**Hand-over note: visit to the technical colleges' purchasing group**

Their robotics classes practise on one big industrial arm behind a fence, so most students only watch. They want a compact six-axis teaching arm for every bench, and expect to take 20 a year.

What they need:
- Payload 0.75 kg including the gripper, its centre up to 50 mm beyond the tool face, held in any pose.
- At least 375 mm from the shoulder axis to the tool face. Standing straight up, the bare arm goes under a guard roof at 700 mm.
- One teacher carries it: 7 kg at most.
- Travel of at least ±150° at the base and forearm roll, ±80° at shoulder and wrist pitch, ±90° at the elbow, ±160° at the tool.
- Speeds: base 60°/s, shoulder and elbow 30°/s, the three wrist axes 90°/s.
- Back to a taught point within 2 mm.
- Their benches have six M6 threads, evenly spaced on a 176 mm circle. Their grippers take three M3 threads on a 40 mm circle, and a three-pin M8 plug with 5 V and a servo signal.
- 12 V supply, 85 W at most without the gripper's share. Commands over USB.
- A stop button cuts the drives. Then, or in a power cut, no joint may drop faster than 60°/s.
- Dry classrooms at about 25 °C, lessons of an hour.
- No cables along the outside of the arm, apart from the gripper's: students tear them off.
- A burnt-out motor driver is changed at the college without soldering.
- White, with the group's dark blue as accent.

Cost aim: €1,500 to build, labour included.

For whoever picks this up: we are a prototype shop with mills, lathes, sheet-metal and welding bays, a router, a spray booth and filament, resin and powder printers. Moulders, foundries, gear cutters, board houses and the usual catalogue suppliers are a phone call away.

The designer's answer:

**What each joint has to hold**

I set the upper arm at 160 mm, the elbow to the wrist centre at 195 and the wrist to the tool face at 66. That gives 421 mm of reach. With the shoulder 202 mm above the bench, the arm stands 623 mm tall.

The worst case is the arm stretched level, with the payload's centre 116 mm beyond the wrist. The link masses are estimates.

- Shoulder: the payload gives 0.75 × 9.81 × 0.471 = 3.5 N m, the links about 4.8, together 8.3.
- Elbow: 0.75 × 9.81 × 0.311 = 2.3 N m, with the links 3.9.
- Forearm roll and wrist pitch: 0.75 × 9.81 × 0.116 = 0.85 N m, with the wrist 0.88.

Steppers suit the cost aim: they need no encoders and hold a pose by current. I count on two thirds of their holding torque in motion, less 5% for each stage of teeth.

**Weight belongs at the shoulder**

A 0.26 N m stepper with a 5.18:1 planetary gearhead gives 1.21 N m. Its 13-tooth pinion drives 77 internal teeth in the shoulder disc. One such motor yields 4.5 N m in motion, too little for 8.3. A larger ring is no way out, since this one already has a pitch circle of 115.5 mm in a 130 mm disc. Two motors, one for each side of the arm, give 9.1.

The elbow needs a third. Mounted at the elbow, its 0.39 kg would add 0.39 × 9.81 × 0.16 = 0.6 N m to the shoulder and use up three quarters of the margin. I put it in the turret on the shoulder axis, where a belt to the elbow also keeps its length as the shoulder moves. From 15 to 87 teeth it gives 4.45 N m against 3.9.

The belt is 9 mm wide with 3 mm pitch and pulls 3.9 / 0.0415 = 94 N. Running straight, its back would stand 26 mm from the centreline at the waist, where the screw blocks begin at 24. Two idlers press it inward and also tension it.

With that motor on the axis, no shaft can cross the turret. Each side of the arm turns on a short steel trunnion with a 5 mm journal. Taking weight, mesh and belt as 200 N, 3 mm from the journal's foot, bending is 200 × 3 / 12.3 = 49 MPa. C45 yields at about 300, and even tripled by the notch at the foot, the stress stays under its fatigue strength of about 250.

**Two motors share the wrist**

In a plain wrist one motor pitches and another rolls the tool. One 0.26 N m motor through a 16:48 belt gives 0.49 N m, and pitch needs 0.88. So both motors drive a bevel differential. Turning together they pitch the tool with 0.99 N m; turning against each other they roll it. A 40-tooth wheel in place of the 48 would give only 0.82.

Forearm roll has the same load when the wrist is bent. The 0.26 N m motor through 10:41 teeth gives 0.68 N m. A 40 mm long motor at 1.4 A, 0.39 N m, gives 1.01.

The base carries no gravity load on a level bench. Its 12:84 gear gives 1.24 N m at only 1 A. With about 0.29 kg m² stretched out, the arm reaches 60°/s in roughly a quarter of a second, friction aside. The low current keeps this motor near 70 °C, an estimate to be tested.

**Hollow joints for the cables**

With no cables outside, every joint on the way needs a hole or a bend on or near its axis. The base turns on one 70 × 110 × 13 bearing with a 40 mm bore through its hub. The loom bends at the shoulder axis, runs up the side away from the belt, enters the elbow beside its shaft and passes a 22 mm bore in the roll column. Ties at the base, the turret floor and the column keep twist off the plugs.

The column's head is also the inner race of the roll bearing, with 36 loose 6 mm balls on a 74 mm circle. This saves a large bought bearing.

**Stopping the shoulder and elbow without brakes**

Power-off brakes would hold the arm. But the geared motors are 60 mm long and lie between cheeks 61 mm apart, so a brake behind them means a wider turret and arm. Instead, relays part the shoulder and elbow motors from their drivers at a stop or power loss, and close each winding over 200 µF. The motors then drag, and the arm should sink at under 50°/s. Forearm roll and wrist have no such circuit. Their motors turn too slowly for it, so each needs a power-off brake. Holding alone takes 0.88 / 4.1 = 0.21 N m at the roll and 0.88 / 6 = 0.15 at each wrist motor, and stopping a moving joint takes more. Room for them must be found, and three of 0.11 kg use up the shoulder's margin: 0.11 × 9.81 × (0.16 + 2 × 0.287) = 0.8 N m. As the link masses are estimates, the shoulder then needs a stronger drive or a lighter arm.

**Twenty a year: print, then machine what must be true**

A mould at €4,000 would add €200 to each of a year's arms, and there are 25 different shells, covers and plain pieces. The cost aim rules moulds out. These pieces are filament prints in PETG; what shows is sanded and painted, white or dark blue.

PETG softens near 80 °C, and I expect the shoulder motors at about 89 °C. Whatever a warm motor is screwed to, and the separate printed gears, pulleys and ball races, are therefore sintered PA12. The shoulder's two internal gears are part of the arm's sides. If these teeth softened the arm would fall, so the sides' two shoulder halves are PA12 too, which costs more to print. The teeth's wear and temperature are to be tested. Bearing seats and ball tracks are machined after printing. Wheels that mesh with stock pinions get short tips, 0.6 module, so that they pass the pinions' roots.

Trunnions are turned from C45; the elbow and wrist shafts are hardened, ground O1 tool steel. Motors, pinions, small pulleys, belts, catalogue bearings and five 40 mm fans are bought.

**Board, drivers and home positions**

One four-layer board lies on a hatch in the floor of the base. Its seven drivers plug into sockets, in the air of the base fan. The supply and stop sockets have four and five pins, so their plugs can't be swapped. On the board, the gripper's plug has five ways, with 5 V and ground on the outer two. With three ways it would also fit the home switches' headers; and a switch's plug put in its place reaches only one pole.

Optical switches home the first four axes, a microswitch the pitch and a Hall switch the tool. On the first four, a vane covers about half the travel and tells which way home lies.

**Order of assembly**

Build the base, then the turret with its motors on two cheeks. The side for the cables goes on first, then the elbow body with its roll drive, then belt, trunnion and the other side. The belt is tightened by set screws in the rim and locked under a round lid. The wrist is shimmed on the bench, lifted into its dome and lowered onto the forearm. The hatch closes last. To change a driver, undo six bench bolts and five hatch screws.

**Check against the brief**

- Payload: missed until the elbow's gearhead is confirmed or strengthened and the shoulder has torque to spare for the brakes, then to be tested. Before the brakes' weight is added, the motors suffice (9.1 against 8.3, 4.45 against 3.9, 1.01 and 0.99 against 0.88 N m), but the link masses are estimates and the elbow's gearhead is past its usual side-load limit. With the brakes the shoulder's load is 9.1 too, so its drive or the arm's weight must change first.
- Reach: met, 421 mm against 375. Height: met, 623 mm under a roof at 700.
- Mass: estimated at 6.0 kg without the brakes and 6.3 with three of 0.11, against 7; to be weighed.
- Travel: met, ±170° base and roll, ±90° shoulder and pitch, ±105° elbow, ±180° tool, where ±150°, ±80°, ±90° and ±160° are asked. Elbow and tool have no hard stops, only software limits. These can't hold an elbow that sinks without power, so it needs stops like the shoulder's.
- Speeds: to be tested; no motor needs more than about 180 rpm.
- Return within 2 mm: to be tested, and at risk. One full step at the base is 1.9 mm at the tool, so it relies on microsteps, and the base mesh adds 1 mm of play. The shoulder mesh has 0.3 mm of play, 2.2 mm at the tool, which gravity takes up except near upright. There it alone would exceed 2 mm, so the controller is to tension the two shoulder motors against each other with 1.5 N m each, which leaves no play in their meshes. It does so only while the shoulder carries less than that, as within 10° of upright (8.3 × sin 10° = 1.4 N m). Even if one motor took all the load, 1.5 + 1.4 = 2.9 is within its 4.5, while the level arm needs the torque of both. The elbow's gearhead keeps its play, so the upright return is to be tested too. Lost steps go unnoticed, so the controller must also be made to check its count at the home switches.
- Bench, gripper threads, M8 socket and USB: met, with six 6.6 mm holes on a 176 mm circle, three M3 inserts on 40 mm, three pins for 5 V, ground and signal, and a 15 × 12 mm opening for the board's mini-B plug.
- 12 V: met, the drivers take 4.75 to 29 V and the fans 12. 85 W: missed; 78 W for motors, 5 for fans and 2 for logic leave nothing to spare for the relay coils. Coils and brakes take it past 85, so the plug-in drivers are TMC2209s, whose current the controller lowers in joints that carry little, the resting base first. Whether this frees enough for three brakes, even while the base turns, is to be measured.
- Stop button: to be met with a latching button on its own lead, plugged into the stop socket, where it opens the motor supply; button and lead aren't in the model yet and must be added. Drop speed: to be tested at shoulder and elbow, with the brakes' weight on the arm; missed at forearm roll and wrist, which swing freely.
- An hour at 25 °C: motor temperatures to be tested. Vents and the wrist slot are open to dust.
- No outside cables, driver change and colours: met; the loom runs inside from the board to the wrist, the drivers unplug, and the white arm has dark blue rings and wrist.
- Twenty a year: to be tested; no piece needs a mould, but the printing hours are not yet added up.
- €1,500: not costed; parts and labour must be priced before release. Steppers, stock pinions, loose balls and mould-free pieces serve it; three brakes and the two shoulder halves in PA12 work against it.

One more weak spot: the elbow belt loads its gearhead with 94 N plus twice the slack side's tension, which passes the 100 N usual for this size once that tension is over 3 N, so the supplier must confirm it or fit a stronger output bearing.

The model that follows has no brakes at the forearm roll and wrist, no elbow stops and no stop button yet, and can't be released without them, nor before the shoulder's drive and the elbow's gearhead are settled.

design.py (build123d, millimetres) builds the pieces and their assembly, and ends with product, the parts list, where each made piece names the folder of its shop programs. Part 1 of 4:

FILE: design.py
"""Six-axis teaching arm with printed links, seven steppers, printed gears and toothed belts."""

import math
from collections import defaultdict
from functools import cache
from itertools import groupby
from typing import NamedTuple

from build123d import *


class Belt(NamedTuple):
    """A toothed belt; back, land and tooth are heights, the first two counted from the cords."""

    pitch: float
    width: float
    back: float
    land: float
    tooth: float


class Pulley(NamedTuple):
    """A bought pulley with two rims and two set screws in its hub."""

    belt: Belt
    teeth: int
    bore: float
    d: float
    hub: float
    face: float


class Pinion(NamedTuple):
    """A bought steel pinion with plain teeth, no profile shift, and a hub that is tapped for set screws."""

    module: float
    teeth: int
    bore: float
    flat: float
    hub_r: float
    face: float
    thread: int
    screw_az: tuple


# Each link's pieces are drawn in that link's own frame, with the arm straight up: z along the link, y along the pitch axes.
# ---- Axes and pose
SHOULDER_Z, UPPER_ARM, FOREARM, TOOL = 202, 160, 195, 66
BASE_TURN, LEAN, BEND, PITCH, SPIN = 7.5, -40, 102, 10, -20
J1_RANGE, J2_RANGE, J3_RANGE, J4_RANGE, J5_RANGE, J6_RANGE = 170, 90, 105, 170, 90, 180
J1_STOP, J2_STOP, J4_STOP, J5_STOP = 172, 91, 172, 91  # hard stops, just past the controller's ranges
FLAG_OVERRUN = 5  # each home flag covers one half of its range and so much more, so that its switch tells which way home lies

# ---- Printed fits
WALL = 4.5
PLAY = 0.2  # a side, where one print slips into another
SEAM = 0.4  # chamfer at seams
LEAD_IN = 0.5
SLIP = 0.2  # on the diameter, where a bore locates on a shaft or pilot
GRIP = 0.07  # a steel shaft or ring pressed into a reamed or bored print
RING_SLIP = 0.008  # g6: a ground shaft that slides through its inner rings
NIP = 0.2  # the gap that a clamp keeps, so that it bears on its bearing's ring
BACKLASH, SET_BACKLASH = 0.3, 0.1  # the motors of J1 and J4 slide in slots to set their mesh
STUB = 0.6  # addendum of a printed wheel, in modules, so that its tips pass the roots of a small stock pinion
GROOVE_PLAY, GROOVE_ROOT = 0.04, 0.2  # a sintered pulley's groove clears the belt's tooth by this share of the pitch on each side, and by so much at its root
PINION_HUB, SET_SCREW_Z = 6.5, 3.3
HUB_GAP = 0.8  # from a pinion's hub to the side of its wheel
SHIM = (5, 10, 0.5)  # DIN 988; the pack behind each pivot bearing is made up in tenths, from 0 to 1, to leave 0.1 of end play
WRIST_SHIM = (4, 6, 0.5)  # the packs on the cross shaft are made up in tenths likewise: 0 to 1 sets a bevel's mesh, 1 to 2 the carrier's place and end play
SHAFT_END, CAP_RECESS, END_PLAY = 0.3, 0.5, 0.2  # the caps trap the shafts

# ---- Bought units
NEMA, NEMA_HOLES, NEMA_PILOT, NEMA_BOSS, NEMA_CORNER, NEMA_CAPS = 42.3, 31, 22, 2, 4.5, (8, 9)  # NEMA 17
LONG_MOTOR_L, SMALL_MOTOR_L, GEARED_MOTOR_L = 40, 34, 33
SHAFT_D, SHAFT_L, SHAFT_FLAT, FLAT_START = 5, 24, 2, 4
GEARHEAD_D, GEARHEAD_L, GEARHEAD_HOLES, GEARHEAD_RATIO = 36, 27, 28, 5.18
OUTPUT_D, OUTPUT_L, OUTPUT_FLAT = 8, 20, 3
MOTOR_THREAD, GEARHEAD_THREAD = 4.5, 7.5  # depths
MOTOR_SOCKET = 3  # stands out of the rear cap
FAN, FAN_T, FAN_HOLES, FAN_BORE, FAN_HUB, FAN_BLADES, FAN_SINK = 40, 10, 32, 37.4, 21, 9, 3
SENSOR_W, SENSOR_L, SENSOR_H, SENSOR_FOOT, SENSOR_SLOT, SENSOR_HOLES, SENSOR_SOCKET = 13, 24, 10.8, 2, 3.2, 17, 10
VANE_T, VANE_TIP = 1.5, 6  # a vane ends this far above its sensor's foot
GT2, GT3 = Belt(2, 6, 0.38, 0.25, 0.75), Belt(3, 9, 0.89, 0.38, 1.14)
TOOTH_FOOT = 0.76  # of a belt's pitch
ELBOW_PULLEY, WRIST_PULLEY = Pulley(GT3, 15, OUTPUT_D, 18, 6, 10), Pulley(GT2, 16, SHAFT_D, 13, 6, 7)
PULLEY_RIM, SET_SCREW_AZ = 1, (0, 90)
BASE_PINION = Pinion(1, 12, SHAFT_D, SHAFT_FLAT, 7, 9, 3, SET_SCREW_AZ)
SHOULDER_PINION = Pinion(1.5, 13, OUTPUT_D, OUTPUT_FLAT, 8, 11, 4, SET_SCREW_AZ)
ROLL_PINION = Pinion(1, 10, SHAFT_D, SHAFT_FLAT, 6, 10, 3, SET_SCREW_AZ[:1])
SET_COLLAR, SET_COLLAR_THREAD, SET_COLLAR_SCREW = (4, 8, 5), 2.5, 3  # DIN 705 A
IDLER_D, IDLER_W, IDLER_COLLAR = 15, 10, 0.5
MAIN_BEARING = (70, 110, 13)  # 16014
PIVOT_BEARING = (5, 14, 5)  # 605
WRIST_BEARING = (4, 13, 5)  # 624
BEVEL_BEARING, BEVEL_FLANGE = (4, 8, 3), (9.2, 0.6)  # MF84
SPINDLE_BEARING = (12, 21, 5)  # 6801
GX_D, GX_FLANGE, GX_FRONT, GX_BACK, GX_NUT, GX_PIN_R = 16, 19, 11.5, 12, 18, 3.8  # GX16
SUPPLY_PINS, STOP_PINS = 4, 5  # the two plugs can't be swapped
TIE_W, TIE_T, TIE_HEAD = 2.5, 1, (5, 3.6, 4.7)  # cable tie 2.5
DRIVER, DRIVER_STAND, DRIVER_STRIP, SINK, SINK_FINS = (20.3, 15.2), 11, 2.5, (9, 9, 9), 4  # plug-in TMC2209 carrier, its sockets and its heat sink
M8_THREAD, M8_PITCH, M8_FLANGE, M8_TAIL, M8_CUPS, M8_PIN_R, M8_NUT = 10, 0.75, (13, 3), 7, 3, 1.7, 12  # M8 A-coded panel socket, IEC 61076-2-104
HALL, MAGNET = (5, 8), (5, 3)  # diameter and length

# ---- Base
DRUM_R, FOOT_R, FOOT_T, FLARE_R, FLARE_Z = 75, 100, 5, 28, 33
BASE_FLOOR, BASE_SEAM, BASE_TOP, CLAMP_TOP = 3, 64, 91, 98
HATCH_Z = 0.25  # the hatch stays clear of the bench
BENCH_R, BENCH_HOLE, BENCH_SINK = 88, 6.6, 13  # six M6
VENT_X, VENT_Z, VENT_W, VENT_H, VENT_PITCH = 42, 25.5, 2.4, 30, 7
BASE_FAN_Y = -35
NICHE_W, NICHE_Z, PANEL_X, PANEL_T, SOCKET_Y, SOCKET_Z = 50, (6, 40), -64, 3, 13, 29
USB_W, USB_Z = 15, (8.5, 20.5)  # centred on the controller's mini-B socket; the largest standard plug is 10.6 x 8.5
PILLAR_R, PILLAR_D, DECK_Z, DECK_T, DECK_HOLE, SPIGOT = 64, 11, 48, 4, 26, 2
PILLAR_AZ, CLAMP_SCREW_TURN = (0, 90, 144, 216, 270), 18  # uneven, so that deck, upper base, clamp and hatch fit one way only
POCKETS = [(45, 42), (180, 24), (315, 42)]  # bearing and arc, between the screws of the upper base
DECK_TIE = (10.5, 44, 90)  # radius, height and bearing of the tie round the loom
DECK_VENTS, DECK_VENT_R, DECK_VENT_D = (65, 180), 42, 30
BOARD_Z, BOARD_T, BOARD_R, BOARD_HOLES = 7, 1.6, 68, [(-54, 17), (-54, -17), (-17, 57), (-6, -8.5), (59.5, -15.5), (39, 49)]
BOARD_BACK, BOARD_NOTCH_R, BOARD_MOTOR_CUT, BOARD_FAN_CUT = -60.5, 57.5, (-23, -13.5), -21
DRIVER_X, DRIVER_Y = (23.5, 45.5), (-4.5, 12, 28.5, 45)  # the drivers stand in the air between the fan and the outlet
DRIVERS = {motor: (x, y) for x, column in zip(DRIVER_X, (("J2 motor belt side", "J2 motor cable side", "J3 motor", "wrist motor 2"), ("J1 motor", "J4 motor", "wrist motor 1"))) for motor, y in zip(column, DRIVER_Y)}
J1_RING = 84  # J1's motor lies out of the fan's air, so it is geared low and runs at reduced current
J1_CENTRES = BASE_PINION.module * (J1_RING - BASE_PINION.teeth) / 2
J1_TEETH_Z, J1_RING_R, J1_VANE_R, J1_SENSOR_AZ, J1_MOTOR_AZ, MESH_SLOT = (63.5, 73), 50.5, 49, 120, 270, 1
BEARING_Z = BASE_TOP - MAIN_BEARING[2]
INNER_LAND, OUTER_LAND, HUB_BORE, HUB_SPLIT, HUB_SCREW_R = 40.5, 52, 20, 85, 27.5
PEG, HUB_PEG_AZ, J1_STOP_Z, STOP_GAP, BAND_EDGE = (4, 2.5), 30, 93, 1.5, 1.5

# ---- Turret
FLOOR_Z, COLLAR_Z, COLLAR_TOP, COLLAR_ROOF, COLLAR_EDGE = 100, 106, 136, 4, 3
TURRET_TIE = (DECK_TIE[0], 98, 90)
COLLAR_SCREW_AZ, COLLAR_SCREW_Z, WINDOW_W, WINDOW_H = 25, 114, 30, 24
TURRET_R, TURRET_FLAT, RECESS_R, GAP_X, GAP_Y, SHELL_BLEND, SHELL_LIP = 62, 34.5, 67.5, 27, 53, 2.5, 0.5
SHELL_SCREW_AZ, SHELL_SCREW_Z = 46, 142.5
SLOT_W, SLOT_Y, SLOT_Z, TOP_SLOT_L, TOP_SLOT_PITCH = 3, 6.7, (163, 195), 30, 10
CHEEK_Y, CHEEK_R, CHEEK_FOOT, CHEEK_BOLTS = 30.5, 45.5, 6, [(-38, 44), (0, 60), (38, 44)]
RIB_T, RIB_Y, SPINE_X, SPINE_Y, SPINE_Z = 4.5, 14.5, (-10, 3.5), 39.5, 152.5
J2_RING = 77
J2_CENTRES, J2_MOTOR_X = SHOULDER_PINION.module * (J2_RING - SHOULDER_PINION.teeth) / 2, 21.5
J2_MOTOR_Z = SHOULDER_Z - math.sqrt(J2_CENTRES**2 - J2_MOTOR_X**2)
J2_TEETH_Y = (45.3, 56.5)
J2_HUB_Y = J2_TEETH_Y[0] - HUB_GAP - PINION_HUB
POST_R, POST_Y, POST_FACE, POST_ARC, STOP_RIB_R, STOP_RIB_ARC = (40, 52), 50, 240, 20, 45, 9  # the shoulder's stops: a post on each cheek, a rib in each side
TRUNNION_Y, TRUNNION_R, TRUNNION_T, COLLAR_D, PEDESTAL_DROP = 51, 22, 3, 7.5, 9.5
HORN, HORN_R, HORN_EDGE = (10.5, -14.5), 5.5, 4  # from the shoulder axis; on the cable side the loom rises between the trunnion's two screws
TRUNNION_HOLES = [(-HORN[0], HORN[1]), HORN, (0, -GEARHEAD_HOLES / 2)]  # the third serves on the belt side
BELT_PASS = 3  # between the pedestal and the rim of the elbow motor's pulley; the belt is 2.4 thick
FAN_BRIDGE_Z, FAN_BRIDGE_T, FAN_BRIDGE_X, FAN_LEG = 236, 4, 23, 8
BAFFLE_R, BAFFLE_NOTCH, BAFFLE_NOTCH_W = 42.5, (-35, 8.5), 6  # the bridge's plate reaches to the shell, and is notched for the fan's wires
SKIRT_X, SKIRT_T, SKIRT_Z = 27, 2, 211  # the skirts end above the elbow motor's plug
CABLE_WINDOW, CABLE_WINDOW_R, GUARD_T, WRAP = (30, -14), 7.5, 2, 120  # from the shoulder axis; the loom's guarded way, and the angle through which it goes round the horn
SENSOR_LEAD_HOLE = (39, 194)
VANE_R, J2_SENSOR_ANGLE, J2_VANE_ARC, J3_VANE_ARC = 30, 122, J2_RANGE + FLAG_OVERRUN, J3_RANGE + FLAG_OVERRUN

# ---- Upper arm
DISC_R, WAIST, SIDE_IN, SIDE_OUT, SIDE_EDGE, RIM, SIDE_WALL = 65, 35, 35.5, 65, 4, 5, 4
WAIST_R = (WAIST**2 + (UPPER_ARM / 2) ** 2 - DISC_R**2) / (2 * (DISC_R - WAIST))
WALL_Y = SIDE_OUT - SIDE_WALL
SPLIT_R, LAP_Y, LAP_X, WAIST_SCREW_X, WAIST_SCREW_Z = 74, 57, 24, 29, 6
COVER_T, COVER_INSET, COVER_SHOULDER_R, COVER_ELBOW_R, COVER_SCREW_X = 2, 4.7, 53, 35, 14
PASS_TEETH, PASS_Y = 8, 50.5  # way over the ring gear for belt and cables
COMB_Z, COMB_T, COMB_W, COMB_GAP, COMB_Y = (62, 97), 3, 24, 13, 49  # they hold the cables on both sides of the waist
CAP_R, CAP_TAB, CAP_L, CAP_SCREW_X, CAP_Y, BOSS_R, PAD_Y = 8, 8, 31, 11, 60.5, 16, 58
PIVOT_Y = CAP_Y - PIVOT_BEARING[2]
SHIM_Y = PIVOT_Y - SHIM[2]
TRUNNION_SHOULDER, TRUNNION_L = SHIM_Y - TRUNNION_Y, CAP_Y - TRUNNION_Y
LID_R, LID_Y, LID_SCREW_R = 48, CAP_Y, 43
WEB_R, WEB_WINDOW, WEB_WINDOW_AZ = 52, (17, 32, 70), (30, 150, 270)  # under the lid a web carries the elbow's bearing; radii and arc of its windows
ELBOW_TEETH, J3_PULLEY_Y = 87, 32.7
ELBOW_BELT_Y = J3_PULLEY_Y + ELBOW_PULLEY.hub + PULLEY_RIM + ELBOW_PULLEY.face / 2
IDLER_X, IDLER_Z, SLIDER_X, SLIDER_H, SLIDER_Y = 18.5, 102, (3, 26), 12, 57
SLIDER_TIGHTEN, SLIDER_SLACKEN = 2.5, 6.5  # the first takes up 3 of belt, the second gives 6
LOCK, LOCK_POCKET, SLIDER_EAR, TONGUE = (10, 121), 2.5, (6, 5), (2, 3)  # each tensioner is clamped by an ear under the lid (radius, thickness), and its tongue (depth, thickness) runs under a lip
BELT_PEGS, BELT_PEG_R, BELT_PEG_Y = [(14, 91), (21.5, 113)], 2, 47  # they hold the slack belt inside the idlers' way, and clear the tight one
SLIDER_FACE = ELBOW_BELT_Y + IDLER_W / 2 + IDLER_COLLAR
JACK_Y, JACK_X, JACK_L = 52.5, 32.5, 12  # set screws in the rim push the tensioners

# ---- Elbow body and forearm
ARM_R, ELBOW_WALL, ELBOW_FLAT, STEP_Z, ELBOW_TOP, FLAT_BLEND = 53, 3, 34.5, 67, 88, 12
RING_Z, BARREL_Z, DOME_Z, BARREL_SCREW_Z, DOME_SCREW_Z = 89, 95, 155, 100, 160
BARREL_SCREW_AZ, DOME_SCREW_AZ = (62, 135, 242, 315), (45, 150, 225, 330)
ELBOW_SCREW_R, ELBOW_PILOT, ELBOW_WINDOW, ELBOW_WINDOW_Z = 20, 16, (22, 16), -18
ELBOW_FAN_Z, ELBOW_VENT_Z = -30, 17  # air comes in at the ball's pole and leaves beside the motor
J4_GEAR, J4_MESH_SLOT = 41, 0.6
J4_CENTRES = ROLL_PINION.module * (J4_GEAR + ROLL_PINION.teeth) / 2
BRACKET_Z, BRACKET_T, BRACKET_POSTS, J4_TEETH_Z, J4_VANE_R = 42, 4, (16, 26), (56, 66), 29
ELBOW_BORES = {1: (BRACKET_POSTS[1], ELBOW_FLAT - SPIGOT - PLAY), -1: (23, ELBOW_FLAT)}  # where each side's boss grips the shaft
RACE_Z, RACE_H, BALL_R, BALL_D, BALLS, RACE_GAP, RACE_SCREW_R = 75, 12, 37, 6, 36, 0.5, 45.3
RACE_SCREW_AZ, FLOOR_SCREW_AZ = (55, 125, 240, 300), (15, 95, 195, 265)  # uneven, so that the stop and the vane lie one way only
LEDGE_RELIEF, PLUG_RELIEF, RACE_LIP_R, RACE_REBATE = 1, 0.4, 41.5, 1
BALL_Z, FILL_D, FILL_AZ, PLUG_HEAD, PLUG_HEAD_R = RACE_Z + RACE_H / 2, BALL_D + 0.4, 90, 8, 46.5
TRACK_R, RACE_R = BALL_D / 2 + 0.05, ARM_R - ELBOW_WALL - SLIP / 2
COLUMN_BORE, COLUMN_R, COLUMN_PILOT, COLUMN_LAND, FLOOR_SCREW_R, DISC_T, DISC_SCREW_R = 11, 15, 13, 34, 27, 2.5, 24.7
COLUMN_TIE = (6.5, 83, 45)
J4_SENSOR_Z = RACE_Z - DISC_T - 1 - SENSOR_H
BOX_Y, BOX_Z, BOX_FOOT, BOX_TOP, BOX_BLEND = 65, 121.5, 50, 47, 1.5
LUG_W, LUG_T, FAN_LEAD_X = 10, 4, -8
TOOL_SOCKET_R, TOOL_SOCKET_Z, TOOL_SOCKET_AZ, TOOL_SOCKET_BOSS = 49.5, 103, -10, 46.5  # at the barrel's foot, where no tool swings
WRIST_MOTOR_X, WRIST_MOTOR_Z, HOLDER_Y, HOLDER_T, HOLDER_TOP = 21.5, 127, 17, 5.5, 5
HOLDER_BOLTS, HOLDER_PEG, HOLDER_BOSS, BELT_WINDOW = [(-22, 36), (9.5, 41)], (29, 26), (9, 8), (0.5, 24.5)
HOLDER_RIBS = [(-3.5, 0.5, 38, 112), (26.5, 30, 31, 140)]  # from x, to x, out to y, down to z
PLUG_POCKET, LEAD_GROOVE, POCKET_Z = (18, 10), (6, 24), 90  # room in the floor for a wrist motor's plug and the bend of its lead
MOTOR_TIGHTEN, MOTOR_SLACKEN = 1, 3.5
WRIST_PULLEY_Y, WRIST_TEETH = 19.2, 48
WRIST_BELT_Y = WRIST_PULLEY_Y + WRIST_PULLEY.hub + PULLEY_RIM + WRIST_PULLEY.face / 2
SWITCH_R, SWITCH_ANGLE, SWITCH_Y, SWITCH_HOLES, SWITCH_T, EAR_Y = 50.9, 135, -9, 6.5, 5.8, 20.5
LEVER_PIVOT, LEVER_TIP_X, LEVER_TIP_R = (-5.2, 5.3), 4.5, 1

# ---- Wrist
DOME_SLOT, DOME_SLOT_END, DOME_CAP_Y = 24, 178, 46.5
WRIST_PIVOT_Y = DOME_CAP_Y - WRIST_BEARING[2]
INDEX_R, HALL_Z, SHAFT_WAY = 20, 38, 4.6
DOG_R, DOG_ARC, DOG_Y, DOG_GAP, STOP_LUG_ARC = (35, 42.5), 12, 20, 0.6, 12  # the wrist's stops: a dog on the carrier, two lugs in the dome
BEVEL_MODULE, SIDE_BEVEL, OUTPUT_BEVEL, BEVEL_FACE = 1.5, 18, 30, 8
BEVEL_Y, BEVEL_BACK = (16.6, 33.9), 34.9  # a side bevel's seats for the bearings' flanges, and its back
SET_COLLAR_Y = BEVEL_Y[1] + BEVEL_FLANGE[1] + WRIST_SHIM[2]
END_SHIMS = round((WRIST_PIVOT_Y - SET_COLLAR_Y - SET_COLLAR[2]) / WRIST_SHIM[2])
CARRIER_R, CARRIER_W, CARRIER_WINDOW = 44.5, 28, (52, 7.5, 27.5)
CAM_R, CAM_RAMP, CARRIER_HUB, NOSE_R, CARRIER_NOSE = 42.3, 5, 12, 4, BEVEL_Y[0] - BEVEL_FLANGE[1] - WRIST_SHIM[2]
SPINDLE_Z = (27, 39)  # undersides of its bearings
HEX, HEX_CORNER, HEX_Z, HEX_TIP, NECK_R, HUB_R, HUB_Z, TIE_Z, TIE_L = 9, 1.2, 18, 19, 7.4, 11.5, (55, 63), 10.5, 40  # the hub passes the dome's slot
FLANGE_R, FLANGE_Z, FLANGE_HOLES_R, FLANGE_SCREW_Z = 25, 54, 20, 59  # three M3 on a 40 circle

X, Y, Z = Vector(1, 0, 0), Vector(0, 1, 0), Vector(0, 0, 1)
BOTH = (1, -1)
ADD, CUT, KEEP = Mode.ADD, Mode.SUBTRACT, Mode.INTERSECT


# ---- Places
def sin(degrees):
    return math.sin(math.radians(degrees))


def cos(degrees):
    return math.cos(math.radians(degrees))


def polar(r, az):
    return r * cos(az), r * sin(az)


def at(point, way=Z, x=None):
    """A place whose z points along way."""
    return Plane(Vector(point), x or (Y if abs(Vector(way).X) > 0.99 else X), way).location


def radial(az, r, z, sideways=0):
    """A place on a drum, looking outward, with its y upward."""
    return Rot(0, 0, az) * at((r, sideways, z), X)


def square(pitch):
    return [(a * pitch / 2, b * pitch / 2) for a in BOTH for b in BOTH]


def sensor_places(place):
    return [place * Pos(0, s * SENSOR_HOLES / 2, SENSOR_FOOT) for s in BOTH]


def fan_places(place, seat=FAN_T - FAN_SINK):
    return [place * Pos(x, y, seat) for x, y in square(FAN_HOLES)]


def cap_places(side, y, z):
    return [at((s * CAP_SCREW_X, side * y, z), Y * side) for s in BOTH]


def gearhead_places(motor, turns=(0, 90, 180, 270)):
    return [motor * Pos(*polar(GEARHEAD_HOLES / 2, a), TURRET_FLAT - CHEEK_Y) for a in turns]


MOTOR_HOLES, GEARHEAD_THREADS = square(NEMA_HOLES), [polar(GEARHEAD_HOLES / 2, az) for az in range(0, 360, 90)]
HALF_TURN = {1: Location(), -1: Rot(0, 0, 180)}
CORNERS = (45, 135, 225, 315)
BASE_MOTOR = Rot(0, 0, J1_MOTOR_AZ) * Pos(J1_CENTRES, 0, DECK_Z)
HUB_PEG = Pos(*polar(HUB_SCREW_R, HUB_PEG_AZ), HUB_SPLIT)
BASE_FAN = at((VENT_X, BASE_FAN_Y + FAN_T, VENT_Z), -Y)
BASE_SENSOR = Rot(0, 0, J1_SENSOR_AZ) * Pos(J1_VANE_R, 0, DECK_Z + DECK_T) * Rot(0, 0, 180)
SOCKETS = {s: at((PANEL_X + PANEL_T, s * SOCKET_Y, SOCKET_Z), -X) for s in BOTH}
SHOULDER_MOTORS = {s: HALF_TURN[s] * at((J2_MOTOR_X, CHEEK_Y, J2_MOTOR_Z), Y, -X) for s in BOTH}
ELBOW_MOTOR = at((0, CHEEK_Y, SHOULDER_Z), Y, Z)
TURRET_FAN = Pos(0, 0, FAN_BRIDGE_Z + FAN_BRIDGE_T) * Rot(0, 0, -90)
SHOULDER_SENSOR = Pos(0, 0, SHOULDER_Z) * Rot(0, J2_SENSOR_ANGLE, 0) * at((0, TURRET_FLAT, VANE_R), Y, Z)
JACKS = {s: at((s * JACK_X, JACK_Y, IDLER_Z), X * -s) for s in BOTH}
ELBOW_SENSOR = Pos(0, 0, UPPER_ARM) * Rot(0, -J3_VANE_ARC / 2, 0) * at((0, -PAD_Y, VANE_R), Y, Z)
ELBOW_FAN = at((0, 0, ELBOW_FAN_Z), -Z)
ROLL_MOTOR = Pos(J4_CENTRES, 0, BRACKET_Z) * Rot(0, 0, -90)
FILL_HOLE = radial(FILL_AZ, 0, BALL_Z)  # to the side, where the arm's weight loads the race least
ROLL_SENSOR = Pos(-J4_VANE_R, 0, J4_SENSOR_Z) * Rot(0, 0, 180)
WRIST_MOTOR = at((WRIST_MOTOR_X, HOLDER_Y, WRIST_MOTOR_Z), Y, -X)
ARM_FAN = at((0, BOX_Y - FAN_T, BOX_Z), Y, -X)
SWITCH = Pos(0, 0, FOREARM) * Rot(0, -SWITCH_ANGLE, 0) * at((0, SWITCH_Y, SWITCH_R), Y, X)
HALL_SWITCH = Pos(0, INDEX_R, FOREARM + HALL_Z)  # with J5 at home, the flange's magnet passes over it once a turn
FLANGE_MAGNET = Pos(0, INDEX_R, FLANGE_Z)
TOOL_SOCKET = radial(TOOL_SOCKET_AZ, TOOL_SOCKET_R, TOOL_SOCKET_Z)
SHAFT_CLAMP = at((0, 0, -CARRIER_HUB), -Z)


# ---- Screws; all of them, and the set screws, go in with a medium thread locker that is safe for plastics
HEAD_D = {2: 3.8, 3: 5.5, 4: 7}
THREAD_PITCH, SET_SCREW_KEY = {2.5: 0.45, 3: 0.5, 4: 0.7}, {2.5: 1.3, 3: 1.5, 4: 2}
HEAD_H, FLAT_HEAD_D, BUTTON_D, BUTTON_H = 3, 6.7, 5.7, 1.65
NUT = {3: (5.5, 2.4)}
WASHER_D, WASHER_T = 7, 0.5
SHORT, LONG = 4, 5.7  # heat-set inserts


class Fixing(NamedTuple):
    """Screws of one size. Each place is the seat of a head; grip is the way from there to the insert or nut."""

    places: list
    length: float
    grip: float
    insert: float = 0
    sink: float = 0
    head: str = "Screw"
    nut: bool = False
    d: int = 3
    washer: bool = False


SUNK = HEAD_H + 0.2
BASE_FAN_SCREWS = Fixing(fan_places(BASE_FAN, FAN_T + 3.5), 16, FAN_T + 3.5, sink=FOOT_R + BASE_FAN_Y, nut=True)
HATCH_SCREWS = Fixing([at((*polar(PILLAR_R, az), HATCH_Z), -Z) for az in PILLAR_AZ], 8, BASE_FLOOR - HATCH_Z, LONG, head="Countersunk screw")
BOARD_SCREWS = Fixing([Pos(x, y, BOARD_Z + BOARD_T) for x, y in BOARD_HOLES], 6, BOARD_T, SHORT)
BASE_MOTOR_SCREWS = Fixing([BASE_MOTOR * Pos(x, y, DECK_T + WASHER_T) for x, y in MOTOR_HOLES], 8, DECK_T + WASHER_T, washer=True)
BASE_SENSOR_SCREWS = Fixing(sensor_places(BASE_SENSOR), 6, SENSOR_FOOT, SHORT)
BASE_BOLTS = Fixing([Pos(*polar(PILLAR_R, az), DECK_Z + 20) for az in PILLAR_AZ], 25, 20, LONG, BASE_TOP - DECK_Z)
CLAMP_SCREWS = Fixing([Pos(*polar(PILLAR_R, az + s * CLAMP_SCREW_TURN), CLAMP_TOP - SUNK) for az in PILLAR_AZ for s in BOTH], 10, CLAMP_TOP - SUNK - BASE_TOP + NIP, LONG, SUNK)
HUB_SCREWS = Fixing([Pos(*polar(HUB_SCREW_R, az), HUB_SPLIT + 14.5) for az in range(0, 360, 60)], 20, 14.5 + NIP, LONG, COLLAR_Z - HUB_SPLIT)
CHEEK_SCREWS = Fixing([Pos(x, y, COLLAR_Z + CHEEK_FOOT) for x, y in CHEEK_BOLTS], 12, COLLAR_Z + CHEEK_FOOT - FLOOR_Z - SHORT)
CHEEK_THREADS = Fixing([at((x, y, FLOOR_Z), -Z) for x, y in CHEEK_BOLTS], 0, 0, SHORT)  # set from below, so that the screws draw them against a shoulder
SHOULDER_MOTOR_SCREWS = Fixing(gearhead_places(SHOULDER_MOTORS[1]), 8, TURRET_FLAT - CHEEK_Y, head="Countersunk screw")
ELBOW_MOTOR_SCREWS = Fixing(gearhead_places(ELBOW_MOTOR, (0, 90, 270)), 8, TURRET_FLAT - CHEEK_Y, head="Countersunk screw")
TRUNNION_PLACES = [at((x, TRUNNION_Y + TRUNNION_T, SHOULDER_Z + z), Y) for x, z in TRUNNION_HOLES]
TRUNNION_SCREWS = Fixing(TRUNNION_PLACES[:2], 8, TRUNNION_T, LONG, head="Countersunk screw")
THROUGH_SCREW = Fixing(TRUNNION_PLACES[2:], 30, TRUNNION_Y + TRUNNION_T - CHEEK_Y, head="Countersunk screw")  # into the gearhead
FAN_BRIDGE_SCREWS = Fixing([at((s * (FAN_BRIDGE_X - FAN_LEG / 2), TURRET_FLAT, FAN_BRIDGE_Z - 3), Y) for s in BOTH], 8, TURRET_FLAT - CHEEK_Y, SHORT, head="Countersunk screw")
TURRET_FAN_SCREWS = Fixing(fan_places(TURRET_FAN), 10, FAN_T - FAN_SINK, SHORT)
COLLAR_SCREWS = Fixing([radial(90 + s * COLLAR_SCREW_AZ, DRUM_R - HEAD_H, COLLAR_SCREW_Z) for s in BOTH], 8, WALL - HEAD_H + PLAY, LONG, SUNK)
SHELL_SCREWS = Fixing([radial(az, TURRET_R - HEAD_H, SHELL_SCREW_Z) for az in (SHELL_SCREW_AZ, 180 - SHELL_SCREW_AZ)], 6, WALL - HEAD_H + PLAY, SHORT, SUNK)  # on the belt side only
SHOULDER_SENSOR_SCREWS = Fixing(sensor_places(SHOULDER_SENSOR), 6, SENSOR_FOOT, SHORT)
COVER_SCREWS = Fixing([at((s * COVER_SCREW_X, SIDE_IN + COVER_T, UPPER_ARM / 2), Y) for s in BOTH], 6, COVER_T, SHORT, head="Button screw")
WAIST_SCREWS = {s: Fixing([at((a * WAIST_SCREW_X, s * (SIDE_OUT - HEAD_H), UPPER_ARM / 2 + b * WAIST_SCREW_Z), Y * s) for a in BOTH for b in BOTH], 35, SIDE_OUT - HEAD_H - SIDE_IN, LONG, SUNK) for s in BOTH}
CAP_SCREWS = {(s, z): Fixing(cap_places(s, SIDE_OUT - HEAD_H, z), 6, SIDE_OUT - HEAD_H - CAP_Y, SHORT, SUNK) for s in BOTH for z in (0, UPPER_ARM)}
LID_SCREWS = Fixing([Pos(0, 0, UPPER_ARM) * Rot(0, a, 0) * at((0, SIDE_OUT - HEAD_H, LID_SCREW_R), Y) for a in (0, 120, 240)], 6, SIDE_OUT - HEAD_H - LID_Y, SHORT, SUNK)
SHOULDER_DISC_SCREWS = Fixing([at((0, PAD_Y - DISC_T, s * DISC_SCREW_R), -Y) for s in BOTH], 6, DISC_T, SHORT, head="Countersunk screw")
ELBOW_SENSOR_SCREWS = Fixing(sensor_places(ELBOW_SENSOR), 6, SENSOR_FOOT, SHORT)
LOCK_SCREWS = {s: Fixing([at((s * LOCK[0], LID_Y + WASHER_T, LOCK[1]), Y)], 8, LID_Y + WASHER_T - SLIDER_Y, SHORT, head="Button screw", washer=True) for s in BOTH}
IDLER_SCREWS = {s: Fixing([at((s * IDLER_X, SLIDER_FACE - IDLER_W - IDLER_COLLAR, IDLER_Z), -Y)], 14, IDLER_W + IDLER_COLLAR, SHORT, head="Button screw") for s in BOTH}
ELBOW_PULLEY_SCREWS = Fixing([at((x, ELBOW_FLAT + 6.5, z), Y) for x, z in (polar(ELBOW_SCREW_R, a) for a in CORNERS)], 12, 6.5, LONG, PIVOT_Y - ELBOW_FLAT)
ELBOW_DISC_SCREWS = Fixing([at((s * 12, -ELBOW_FLAT - DISC_T, 15), -Y) for s in BOTH], 6, DISC_T, SHORT, head="Countersunk screw")
ROLL_MOTOR_SCREWS = Fixing([ROLL_MOTOR * Pos(x, y, BRACKET_T + WASHER_T) for x, y in MOTOR_HOLES], 8, BRACKET_T + WASHER_T, washer=True)
BRACKET_SCREWS = Fixing([Pos(a * BRACKET_POSTS[0], b * BRACKET_POSTS[1], BRACKET_Z + BRACKET_T) for a in BOTH for b in BOTH], 10, BRACKET_T, LONG)
ROLL_SENSOR_SCREWS = Fixing(sensor_places(ROLL_SENSOR), 6, SENSOR_FOOT, SHORT)
ROLL_DISC_SCREWS = Fixing([at((0, s * DISC_SCREW_R, RACE_Z - DISC_T), -Z) for s in BOTH], 6, DISC_T, SHORT, head="Countersunk screw")
RACE_SCREWS = Fixing([Pos(*polar(RACE_SCREW_R, az), RACE_Z + 6) for az in RACE_SCREW_AZ], 10, 6, SHORT, RACE_H)
ELBOW_FAN_SCREWS = Fixing(fan_places(Pos(0, 0, ELBOW_FAN_Z), 0), 14, FAN_T, SHORT, head="Button screw")
FLOOR_SCREWS = Fixing([Pos(*polar(FLOOR_SCREW_R, az), BARREL_Z - SUNK) for az in FLOOR_SCREW_AZ], 8, BARREL_Z - SUNK - RING_Z, LONG, SUNK)
HOLDER_SCREWS = Fixing([at((x, y, DOME_Z - HOLDER_TOP), -Z) for x, y in HOLDER_BOLTS], 10, HOLDER_TOP, LONG)
WRIST_MOTOR_SCREWS = Fixing([WRIST_MOTOR * Pos(x, y, HOLDER_T + WASHER_T) for x, y in MOTOR_HOLES], 10, HOLDER_T + WASHER_T, washer=True)
SWITCH_SCREWS = Fixing([SWITCH * Pos(s * SWITCH_HOLES / 2, 0, SWITCH_T) for s in BOTH], 10, SWITCH_T, SHORT, d=2)
BARREL_SCREWS = Fixing([radial(az, ARM_R - HEAD_H, BARREL_SCREW_Z) for az in BARREL_SCREW_AZ], 6, WALL - HEAD_H + PLAY, SHORT, BOX_Y - ARM_R)
DOME_SCREWS = Fixing([radial(az, ARM_R - HEAD_H, DOME_SCREW_Z) for az in DOME_SCREW_AZ], 6, WALL - HEAD_H + PLAY, SHORT, SUNK)
ARM_FAN_SCREWS = Fixing(fan_places(ARM_FAN), 10, FAN_T - FAN_SINK, SHORT)
DOME_CAP_SCREWS = Fixing(cap_places(1, DOME_CAP_Y + 2, FOREARM), 6, 2, SHORT, ARM_R - DOME_CAP_Y)
TIE_SCREW = Fixing([Pos(0, 0, TIE_Z + TIE_L)], TIE_L, TIE_L - LONG, sink=TOOL - TIE_L, d=4)
TIE_THREAD = Fixing([at((0, 0, TIE_Z), -Z)], 0, 0, LONG, d=4)  # set from the far side, likewise
SHAFT_CLAMP_THREAD = Fixing([SHAFT_CLAMP], 0, PLAY, SHORT)
FLANGE_SCREWS = Fixing([radial(az, FLANGE_R - HEAD_H, FLANGE_SCREW_Z) for az in (60, 180, 300)], 16, FLANGE_R - HEAD_H - HUB_R + PLAY, LONG, SUNK)
TOOL_THREADS = [at((*polar(FLANGE_HOLES_R, az), TOOL - 2 - LONG), -Z) for az in (0, 120, 240)]


def both_sides(fixing):
    """The same screws again, half a turn on."""
    return fixing._replace(places=[HALF_TURN[s] * p for s in BOTH for p in fixing.places])


# ---- Features, added to or cut from the part that is being built
def block(x, y, z, mode=ADD, places=(Location(),)):
    """A box between pairs of coordinates."""
    with Locations(*[p * Pos(sum(x) / 2, sum(y) / 2, sum(z) / 2) for p in places]):
        Box(abs(x[1] - x[0]), abs(y[1] - y[0]), abs(z[1] - z[0]), mode=mode)


def disc(r, z0, z1, mode=ADD, places=(Location(),)):
    """A cylinder along the z of each place."""
    with Locations(*[p * Pos(0, 0, (z0 + z1) / 2) for p in places]):
        Cylinder(r, abs(z1 - z0), mode=mode)


def disc_y(r, y0, y1, mode=ADD, centres=((0, 0),)):
    """A cylinder along y through each (x, z)."""
    disc(r, y0, y1, mode, [at((x, 0, z), Y) for x, z in centres])


def plate(sketch, z0, z1, mode=ADD):
    extrude(Plane.XY.offset(z0) * sketch, amount=z1 - z0, dir=Z, mode=mode)


def plate_y(sketch, y0, y1, mode=ADD):
    """A sketch in (x, z), extruded from y0 to y1."""
    extrude(Plane.XZ.offset(-min(y0, y1)) * sketch, amount=abs(y1 - y0), dir=Y, mode=mode)


def turned(*profile, mode=ADD, place=Location()):
    """A profile of (r, z), revolved about the z of the place."""
    face = Face(Wire.make_polygon([(r, 0, z) for r, z in profile]))
    add(place * Solid.revolve(face, 360, Axis.Z), mode=mode)


def seat(d, mouth, floor, place=Location()):
    """A bore with a lead-in at its mouth."""
    lead = math.copysign(LEAD_IN, floor - mouth)
    turned((0, mouth), (d / 2 + LEAD_IN, mouth), (d / 2, mouth + lead), (d / 2, floor), (0, floor), mode=CUT, place=place)


def screw_holes(*fixings):
    """Clearance holes, with their counterbores or countersinks."""
    for f in fixings:
        disc(f.d / 2 + PLAY, -f.grip, 0, CUT, f.places)
        if f.sink:
            disc(HEAD_D[f.d] / 2 + 0.3, 0, f.sink, CUT, f.places)
        if f.head == "Countersunk screw":
            with Locations(*f.places):
                Cone(0, FLAT_HEAD_D / 2, FLAT_HEAD_D / 2, align=(Align.CENTER, Align.CENTER, Align.MAX), mode=CUT)


def insert_holes(*fixings, proud=0):
    """Holes for heat-set inserts, deep enough for the screws' tips."""
    for f in fixings:
        disc((f.d + 1) / 2, -max(f.length, f.grip + f.insert) - 1, proud - f.grip, CUT, f.places)


def back_insert_holes(f):
    """Holes for inserts that go in from the side away from the screw's head."""
    disc((f.d + 1) / 2, -f.insert, 1, CUT, f.places)


def peg(place):
    """A locating peg with a lead-in."""
    r, height = PEG[0] / 2, PEG[1]
    turned((0, -1), (r, -1), (r, height - LEAD_IN), (r - LEAD_IN, height), (0, height), place=place)


def peg_hole(place):
    seat(PEG[0] + 2 * PLAY, 0, PEG[1] + 1, place)


def vent_slots(x, y):
    with BuildSketch() as vents:
        with Locations((x, y)), GridLocations(VENT_PITCH, 0, 4, 1):
            SlotOverall(VENT_H, VENT_W, rotation=90)
    return vents.sketch


def mesh_slots(travel, angle=0):
    """Slots for a motor's pilot and screws, in which it slides to set its pinion's mesh."""
    with BuildSketch() as slots:
        SlotCenterToCenter(travel, NEMA_PILOT + PLAY, rotation=angle)
        with Locations(*MOTOR_HOLES):
            SlotCenterToCenter(travel, 3 + 2 * PLAY, rotation=angle)
    return slots.sketch


def capsule(r, z0, centre):
    """A drum from z0 that ends in a half ball about the centre."""
    way = math.copysign(r, centre - z0)
    with BuildPart() as body:
        with BuildSketch(Plane.XZ):
            with BuildLine():
                Polyline((0, centre + way), (0, z0), (r, z0), (r, centre))
                ThreePointArc((r, centre), (r * cos(45), centre + way * sin(45)), (0, centre + way))
            make_face()
        revolve(axis=Axis.Z)
    return body.part.rotate(Axis.Z, 90)


def sector(r0, r1, middle, arc):
    with BuildSketch() as ring:
        with BuildLine():
            inner, outer = (CenterArc((0, 0), r, middle - arc / 2, arc) for r in (r0, r1))
            Line(inner @ 0, outer @ 0)
            Line(inner @ 1, outer @ 1)
        make_face()
    return ring.sketch


def vane(r, middle, arc):
    return sector(r - VANE_T / 2, r + VANE_T / 2, middle, arc)


def tie_post(tie, bore):
    """A post inside a cable bore, hung from its wall, to which the loom is tied."""
    r, z, az = tie
    arc, depth = math.degrees(6 / r), min(3, r / 3)
    plate(sector(r - depth, r, az, arc), z - 2, z + TIE_W + 5.5)
    plate(sector(r - depth, bore + 1, az, arc), z + TIE_W + 1.5, z + TIE_W + 5.5)


# ---- Teeth
def half_tooth(module, teeth, thin, r):
    """Half the angle of an involute tooth of 20 degrees at the radius r."""
    involute = lambda a: math.tan(a) - a
    pressure, pitch_r = math.radians(20), module * teeth / 2
    thickness = module * math.pi / 2 - thin
    return math.degrees(thickness / (2 * pitch_r) + involute(pressure) - involute(math.acos(min(1, pitch_r * math.cos(pressure) / r))))


def toothed(module, teeth, thin=0, addendum=1, inside=False):
    """A spur gear with a tooth on +x, or the room inside an internal gear. Its teeth are thinned by the pair's whole backlash."""
    pitch_r = module * teeth / 2
    root, tip = (pitch_r + module * k for k in ((-addendum, 1.25) if inside else (-1.25, addendum)))
    foot = max(root, pitch_r * cos(20))
    flank = [(r, half_tooth(module, teeth, -thin if inside else thin, r)) for r in (foot, (foot + tip) / 2, tip)]
    edges, step = [], 360 / teeth
    for k in range(teeth):
        up, down = ([polar(r, k * step + s * a) for r, a in flank] for s in (-1, 1))
        start, end, then = (polar(root, k * step + a) for a in (-flank[0][1], flank[0][1], step - flank[0][1]))
        edges += [Edge.make_three_point_arc(*up), Edge.make_line(up[2], down[2]), Edge.make_three_point_arc(*down[::-1]), Edge.make_line(end, then)]
        if foot > root:
            edges += [Edge.make_line(start, up[0]), Edge.make_line(down[0], end)]
    return Face(Wire(edges))


def pitch_radius(kind, teeth):
    return teeth * kind.pitch / (2 * math.pi)


def grooved(kind, teeth, play=GROOVE_PLAY):
    """The outline of a pulley for that kind of belt: each groove is the belt's tooth, with room at its flanks and its root."""
    r, step, edges = pitch_radius(kind, teeth) - kind.land, 360 / teeth, []
    half = math.degrees(math.asin((TOOTH_FOOT / 2 + play) * kind.pitch / r))
    for k in range(teeth):
        a, b, c = (polar(r, step * k + turn) for turn in (-half, half, step - half))
        edges += [Edge.make_three_point_arc(a, polar(r - kind.tooth - GROOVE_ROOT, step * k), b), Edge.make_three_point_arc(b, polar(r, step * (k + 0.5)), c)]
    return Face(Wire(edges))


def bevel(teeth, mate, back, turn=0):
    """A straight bevel gear with its apex at the origin and its body reaching up to z = back."""
    cone = math.degrees(math.atan2(teeth, mate))
    reach = BEVEL_MODULE * math.hypot(teeth, mate) / 2
    virtual, toe = teeth / cos(cone), 1 - BEVEL_FACE / reach
    pitch_r = BEVEL_MODULE * virtual / 2
    heel = lambda up, side=0: Vector(reach * sin(cone) + up * cos(cone), side, reach * cos(cone) - up * sin(cone))
    root, tip, foot = -1.25 * BEVEL_MODULE, 0.9 * BEVEL_MODULE, -1.6 * BEVEL_MODULE
    flank = [polar(pitch_r + h, half_tooth(BEVEL_MODULE, virtual, BACKLASH * 0.6, pitch_r + h)) for h in (-0.9 * BEVEL_MODULE, 0, tip)]

    def section(scale):
        left, right = ([heel(u - pitch_r, s * v) * scale for u, v in [(pitch_r + foot, flank[0][1]), *flank]] for s in BOTH)
        return Wire([Edge.make_line(*left[:2]), Edge.make_three_point_arc(*left[1:]), Edge.make_line(left[3], right[3]),
                     Edge.make_three_point_arc(*right[:0:-1]), Edge.make_line(right[1], right[0]), Edge.make_line(right[0], left[0])])

    small, large, rear = heel(root) * (toe - 0.02), heel(root) * 1.02, heel(2 * root) * 1.02
    with BuildPart() as gear:
        turned((0, small.Z), (small.X, small.Z), (large.X, large.Z), (rear.X, rear.Z), (rear.X, back), (0, back))
        with PolarLocations(0, teeth, turn):
            add(Solid.make_loft([section(1), section(toe)], ruled=True))
    return gear.part


def belt_runs(wheels):
    """The straight runs of a belt that goes counter-clockwise round wheels (x, z, pitch radius; negative where its back touches): start, end, outward normal."""
    runs = []
    for (x0, z0, r0), (x1, z1, r1) in zip(wheels, wheels[1:] + wheels[:1]):
        normal = Vector(polar(1, math.degrees(math.atan2(z1 - z0, x1 - x0) - math.acos((r0 - r1) / math.hypot(x1 - x0, z1 - z0)))))
        runs.append((Vector(x0, z0) + normal * r0, Vector(x1, z1) + normal * r1, normal))
    return runs


def belt(kind, wheels):
    """The side view of a closed belt; the teeth that lie in the pulleys' grooves are left out."""
    runs, wires, half = belt_runs(wheels), [], TOOTH_FOOT * kind.pitch / 2
    for lift in (kind.back, -kind.land):
        edges = []
        for (start, end, normal), (onward, _, turned_normal), (_, _, r) in zip(runs, runs[1:] + runs[:1], wheels[1:] + wheels[:1]):
            way, here = (end - start).normalized(), start + normal * lift
            for k in range(2, int((end - start).length / kind.pitch) - 1 if lift < 0 else 0):
                middle = start + normal * lift + way * k * kind.pitch
                edges += [Edge.make_line(here, middle - way * half), Edge.make_three_point_arc(middle - way * half, middle - normal * kind.tooth, middle + way * half)]
                here = middle + way * half
            edges += [Edge.make_line(here, end + normal * lift), Edge.make_tangent_arc(end + normal * lift, way, onward + turned_normal * lift)]
        wires.append(Wire(edges))
    return Face(wires[0], wires[1:])

# ---- Base
@cache
def make_lower_base():
    inner, half = DRUM_R - WALL, FAN / 2 + PLAY
    with BuildPart() as plenum:
        disc(FAN_BORE / 2 - 1, FAN_T, DRUM_R, places=[BASE_FAN])
        disc(inner, 0, BASE_SEAM, KEEP)
    with BuildPart() as duct:  # the fan's seat
        block((-FAN / 2, FAN / 2), (BASE_FLOOR - VENT_Z, FAN / 2), (FAN_T, DRUM_R), places=[BASE_FAN])
        disc(inner + 1, 0, BASE_SEAM, KEEP)
    with BuildPart() as base:
        with BuildSketch(Plane.XZ):
            with BuildLine():
                Polyline((DRUM_R, FLARE_Z), (DRUM_R, BASE_SEAM - SEAM), (DRUM_R - SEAM, BASE_SEAM), (inner + SPIGOT, BASE_SEAM), (inner + SPIGOT, BASE_SEAM + SPIGOT - SEAM),
                         (inner + SPIGOT - SEAM, BASE_SEAM + SPIGOT), (inner, BASE_SEAM + SPIGOT), (inner, LEAD_IN), (inner + LEAD_IN, 0), (FOOT_R - SEAM, 0), (FOOT_R, SEAM), (FOOT_R, FOOT_T))
                RadiusArc((FOOT_R, FOOT_T), (DRUM_R, FLARE_Z), FLARE_R)
            make_face()
        revolve(axis=Axis.Z)
        disc(PILLAR_D / 2, BASE_FLOOR, DECK_Z, places=[Pos(p.position.X, p.position.Y) for p in BASE_BOLTS.places])
        block((PILLAR_R, inner + 1), (-PILLAR_D / 2, PILLAR_D / 2), (BASE_FLOOR, DECK_Z), places=[Rot(0, 0, az) for az in PILLAR_AZ])
        add(duct.part)
        add(plenum.part, mode=CUT)
        block((-half, half), (-half, half), (0, FAN_T), CUT, [BASE_FAN])
        # Niche for the sockets
        with BuildSketch() as back:
            Circle(inner + 1)
            with Locations((PANEL_X + PANEL_T, 0)):
                Rectangle(DRUM_R, NICHE_W + 2 * PANEL_T, align=(Align.MAX, Align.CENTER), mode=KEEP)
        plate(back.sketch, BASE_FLOOR, NICHE_Z[1] + PANEL_T)
        with BuildSketch(Plane.YZ.offset(PANEL_X)):
            with Locations((0, sum(NICHE_Z) / 2)):
                RectangleRounded(NICHE_W, NICHE_Z[1] - NICHE_Z[0], 4)
        extrude(amount=-FOOT_R, mode=CUT)
        disc(GX_D / 2 + 0.1, 0, PANEL_T, CUT, SOCKETS.values())
        block((PANEL_X, PANEL_X + PANEL_T), (-USB_W / 2, USB_W / 2), USB_Z, CUT)
        plate_y(vent_slots(VENT_X, VENT_Z), -FOOT_R, FOOT_R, CUT)  # straight through, over the drivers
        bench = [Pos(*polar(BENCH_R, az)) for az in range(30, 360, 60)]
        disc(BENCH_HOLE / 2, 0, FOOT_T, CUT, bench)
        disc(BENCH_SINK / 2, FOOT_T, FLARE_Z, CUT, bench)
        screw_holes(BASE_FAN_SCREWS)
        insert_holes(BASE_BOLTS, HATCH_SCREWS)
    return base.part


@cache
def make_hatch():
    """The floor of the base; it comes out downward with the board on it."""
    with BuildPart() as hatch:
        disc(DRUM_R - WALL - 2 * PLAY, HATCH_Z, BASE_FLOOR)
        disc(4.5, BASE_FLOOR, BOARD_Z, places=[Pos(x, y) for x, y in BOARD_HOLES])
        screw_holes(HATCH_SCREWS)
        insert_holes(BOARD_SCREWS)
    return hatch.part


def board_outline():
    """It clears the niche, the pillars, the motor and the fan."""
    with BuildSketch() as outline:
        Circle(BOARD_R)
        with Locations((BOARD_BACK, 0)):
            Rectangle(BOARD_R, 2 * BOARD_R, align=(Align.MAX, Align.CENTER), mode=CUT)
        with Locations(*[Rot(0, 0, az) * Pos(BOARD_NOTCH_R, 0) for az in PILLAR_AZ]):
            Rectangle(BOARD_R, PILLAR_D + 2, align=(Align.MIN, Align.CENTER), mode=CUT)
        with Locations((0, BOARD_MOTOR_CUT[1])):
            Rectangle(-2 * BOARD_MOTOR_CUT[0], BOARD_R, align=(Align.CENTER, Align.MAX), mode=CUT)
        with Locations((0, BOARD_FAN_CUT)):
            Rectangle(BOARD_R, BOARD_R, align=(Align.MIN, Align.MAX), mode=CUT)
        fillet(outline.vertices(), 1.5)
    return outline.sketch


@cache
def make_control_board():
    with BuildPart() as board:
        plate(board_outline(), 0, BOARD_T)
        disc(1.6, 0, BOARD_T, CUT, [Pos(x, y) for x, y in BOARD_HOLES])
    return board.part


@cache
def make_motor_deck():
    with BuildPart() as deck:
        disc(DRUM_R - WALL - PLAY, DECK_Z, DECK_Z + DECK_T)
        disc(PILLAR_D / 2, DECK_Z, BASE_SEAM, places=[Pos(p.position.X, p.position.Y) for p in BASE_BOLTS.places])
        turned((0, DECK_Z), (DECK_HOLE / 2 + 1, DECK_Z), (DECK_HOLE / 2, DECK_Z + 1), (DECK_HOLE / 2, DECK_Z + DECK_T - 1), (DECK_HOLE / 2 + 1, DECK_Z + DECK_T), (0, DECK_Z + DECK_T), mode=CUT)
        disc(DECK_VENT_D / 2, DECK_Z, DECK_Z + DECK_T, CUT, [Pos(*polar(DECK_VENT_R, az)) for az in DECK_VENTS])
        extrude(BASE_MOTOR * mesh_slots(MESH_SLOT), amount=DECK_T, mode=CUT)
        tie_post(DECK_TIE, DECK_HOLE / 2 + 1)
        screw_holes(BASE_BOLTS)
        insert_holes(BASE_SENSOR_SCREWS)
    return deck.part


@cache
def make_upper_base():
    inner, bore, top = DRUM_R - WALL, MAIN_BEARING[1] / 2, BASE_TOP - NIP
    with BuildPart() as base:
        turned((OUTER_LAND, BASE_SEAM), (inner - PLAY, BASE_SEAM), (inner - PLAY, BASE_SEAM + SPIGOT + PLAY), (inner + SPIGOT + PLAY, BASE_SEAM + SPIGOT + PLAY), (inner + SPIGOT + PLAY, BASE_SEAM),
               (DRUM_R - SEAM, BASE_SEAM), (DRUM_R, BASE_SEAM + SEAM), (DRUM_R, top), (bore + LEAD_IN, top), (bore, top - LEAD_IN), (bore, BEARING_Z), (OUTER_LAND, BEARING_Z))
        for az, arc in POCKETS:
            plate(sector(bore + 4, inner, az, arc), BASE_SEAM + 5, BASE_TOP, CUT)
        screw_holes(BASE_BOLTS)
        insert_holes(CLAMP_SCREWS)
    return base.part


@cache
def make_bearing_clamp():
    with BuildPart() as ring:
        turned((OUTER_LAND, BASE_TOP), (DRUM_R, BASE_TOP), (DRUM_R, CLAMP_TOP), (OUTER_LAND, CLAMP_TOP))
        fillet(ring.edges().group_by(Axis.Z)[-1].sort_by(SortBy.LENGTH)[-1], BAND_EDGE)
        plate(sector(INNER_LAND + STOP_GAP, OUTER_LAND + 1, 180, 180 - J1_STOP), J1_STOP_Z, CLAMP_TOP)  # the turret's stop
        screw_holes(CLAMP_SCREWS)
    return ring.part


@cache
def make_base_gear():
    bore, top = (MAIN_BEARING[0] + GRIP) / 2, HUB_SPLIT - NIP
    with BuildPart() as gear:
        turned((HUB_BORE, J1_TEETH_Z[0]), (J1_RING_R, J1_TEETH_Z[0]), (J1_RING_R, BEARING_Z - 0.5), (INNER_LAND, BEARING_Z - 0.5), (INNER_LAND, BEARING_Z), (bore, BEARING_Z),
               (bore, top - LEAD_IN), (bore - LEAD_IN, top), (HUB_BORE, top))
        plate(toothed(BASE_PINION.module, J1_RING, SET_BACKLASH, STUB, inside=True), *J1_TEETH_Z, CUT)
        plate(vane(J1_VANE_R, J1_SENSOR_AZ + 90, 180), DECK_Z + DECK_T + VANE_TIP, J1_TEETH_Z[0])  # its edge marks home
        peg(HUB_PEG)
        insert_holes(HUB_SCREWS)
    return gear.part


# ---- Turret
@cache
def make_turret_floor():
    bore = MAIN_BEARING[0] / 2
    with BuildPart() as floor:
        turned((HUB_BORE, HUB_SPLIT), (bore - LEAD_IN, HUB_SPLIT), (bore, HUB_SPLIT + LEAD_IN), (bore, BASE_TOP), (INNER_LAND, BASE_TOP), (INNER_LAND, FLOOR_Z),
               (DRUM_R, FLOOR_Z), (DRUM_R, COLLAR_Z), (HUB_BORE + 2, COLLAR_Z), (HUB_BORE, COLLAR_Z - 2))
        fillet(floor.edges().filter_by(GeomType.CIRCLE).group_by(SortBy.RADIUS)[-1].sort_by(Axis.Z)[0], BAND_EDGE)
        plate(sector(INNER_LAND - 1, OUTER_LAND - STOP_GAP, 0, 180 - J1_STOP), J1_STOP_Z, FLOOR_Z)  # it meets the stop on the bearing clamp
        peg_hole(HUB_PEG)
        tie_post(TURRET_TIE, HUB_BORE + 2)
        screw_holes(HUB_SCREWS, both_sides(CHEEK_SCREWS))
        back_insert_holes(both_sides(CHEEK_THREADS))
    return floor.part


def gearhead_seat(motor):
    """A recess for the pilot, and a hole that the pulley passes."""
    seat(NEMA_PILOT + PLAY, 0, NEMA_BOSS + PLAY, motor)
    disc(ELBOW_PULLEY.d / 2 + LEAD_IN, 0, TURRET_FLAT - CHEEK_Y, CUT, [motor])


@cache
def cheek():
    """What both cheeks share, drawn on the +y side: a ribbed motor plate with a foot, lugs for the collar, a pedestal for the trunnion and a post that stops the arm one way."""
    inner, foot_top = DRUM_R - WALL - PLAY, COLLAR_Z + CHEEK_FOOT
    edge, half = J2_MOTOR_X + NEMA / 2 + LEAD_IN, NEMA / 2 + LEAD_IN
    with BuildPart() as part:
        block((-CHEEK_R, CHEEK_R), (CHEEK_Y, DRUM_R), (COLLAR_Z, foot_top))
        block((-5, 5), (COLLAR_Z - COLLAR_SCREW_Z, 5), (-12, 0), places=COLLAR_SCREWS.places)
        disc(inner, COLLAR_Z, COLLAR_TOP, KEEP)
        block((-CHEEK_R, CHEEK_R), (CHEEK_Y, TURRET_FLAT), (COLLAR_Z, SHOULDER_Z))
        disc_y(CHEEK_R, CHEEK_Y, TURRET_FLAT, centres=[(0, SHOULDER_Z)])
        with BuildSketch(*[Plane.YZ.offset(s * 12) for s in BOTH]):  # gussets
            Polygon((TURRET_FLAT, foot_top), (inner - 6, foot_top), (TURRET_FLAT, COLLAR_TOP), align=None)
        extrude(amount=2, both=True)
        with BuildSketch() as ribs:  # inside: one along each edge, and a saddle round the gearhead that stands on a third
            with Locations(*[(s * (edge + RIB_T / 2), (COLLAR_Z + SHOULDER_Z) / 2) for s in BOTH]):
                Rectangle(RIB_T, SHOULDER_Z - COLLAR_Z)
            with Locations((PLAY, SHOULDER_Z - half)):
                Rectangle(edge, 2 * half, align=(Align.MIN, Align.MAX))
            with Locations((J2_MOTOR_X, J2_MOTOR_Z)):
                Circle(GEARHEAD_D / 2 + LEAD_IN, mode=CUT)
        plate_y(ribs.sketch, RIB_Y, CHEEK_Y)
        with BuildSketch(Plane.YZ.offset(PLAY)) as leg:
            Polygon((CHEEK_Y, COLLAR_Z), (CHEEK_Y, J2_MOTOR_Z - NEMA / 2), (RIB_Y, J2_MOTOR_Z - NEMA / 2), (HUB_BORE + 2, COLLAR_Z), align=None)
        extrude(leg.sketch, amount=RIB_T, dir=X)
        block(SPINE_X, (TURRET_FLAT, SPINE_Y), (SPINE_Z, SHOULDER_Z - PEDESTAL_DROP))
        with BuildSketch() as pedestal:
            with Locations((0, SHOULDER_Z)):
                Circle(TRUNNION_R)
            with Locations((0, SHOULDER_Z - PEDESTAL_DROP)):
                Rectangle(2 * TRUNNION_R, 2 * TRUNNION_R, align=(Align.CENTER, Align.MIN), mode=CUT)
            fillet(pedestal.vertices(), 1.5)
        plate_y(pedestal.sketch, TURRET_FLAT, TRUNNION_Y)
        plate_y(Pos(0, SHOULDER_Z) * sector(*POST_R, POST_FACE + POST_ARC / 2, POST_ARC), TURRET_FLAT, POST_Y)
        gearhead_seat(SHOULDER_MOTORS[1])
        screw_holes(CHEEK_SCREWS, SHOULDER_MOTOR_SCREWS, FAN_BRIDGE_SCREWS)
        insert_holes(COLLAR_SCREWS, proud=1)
    return part.part
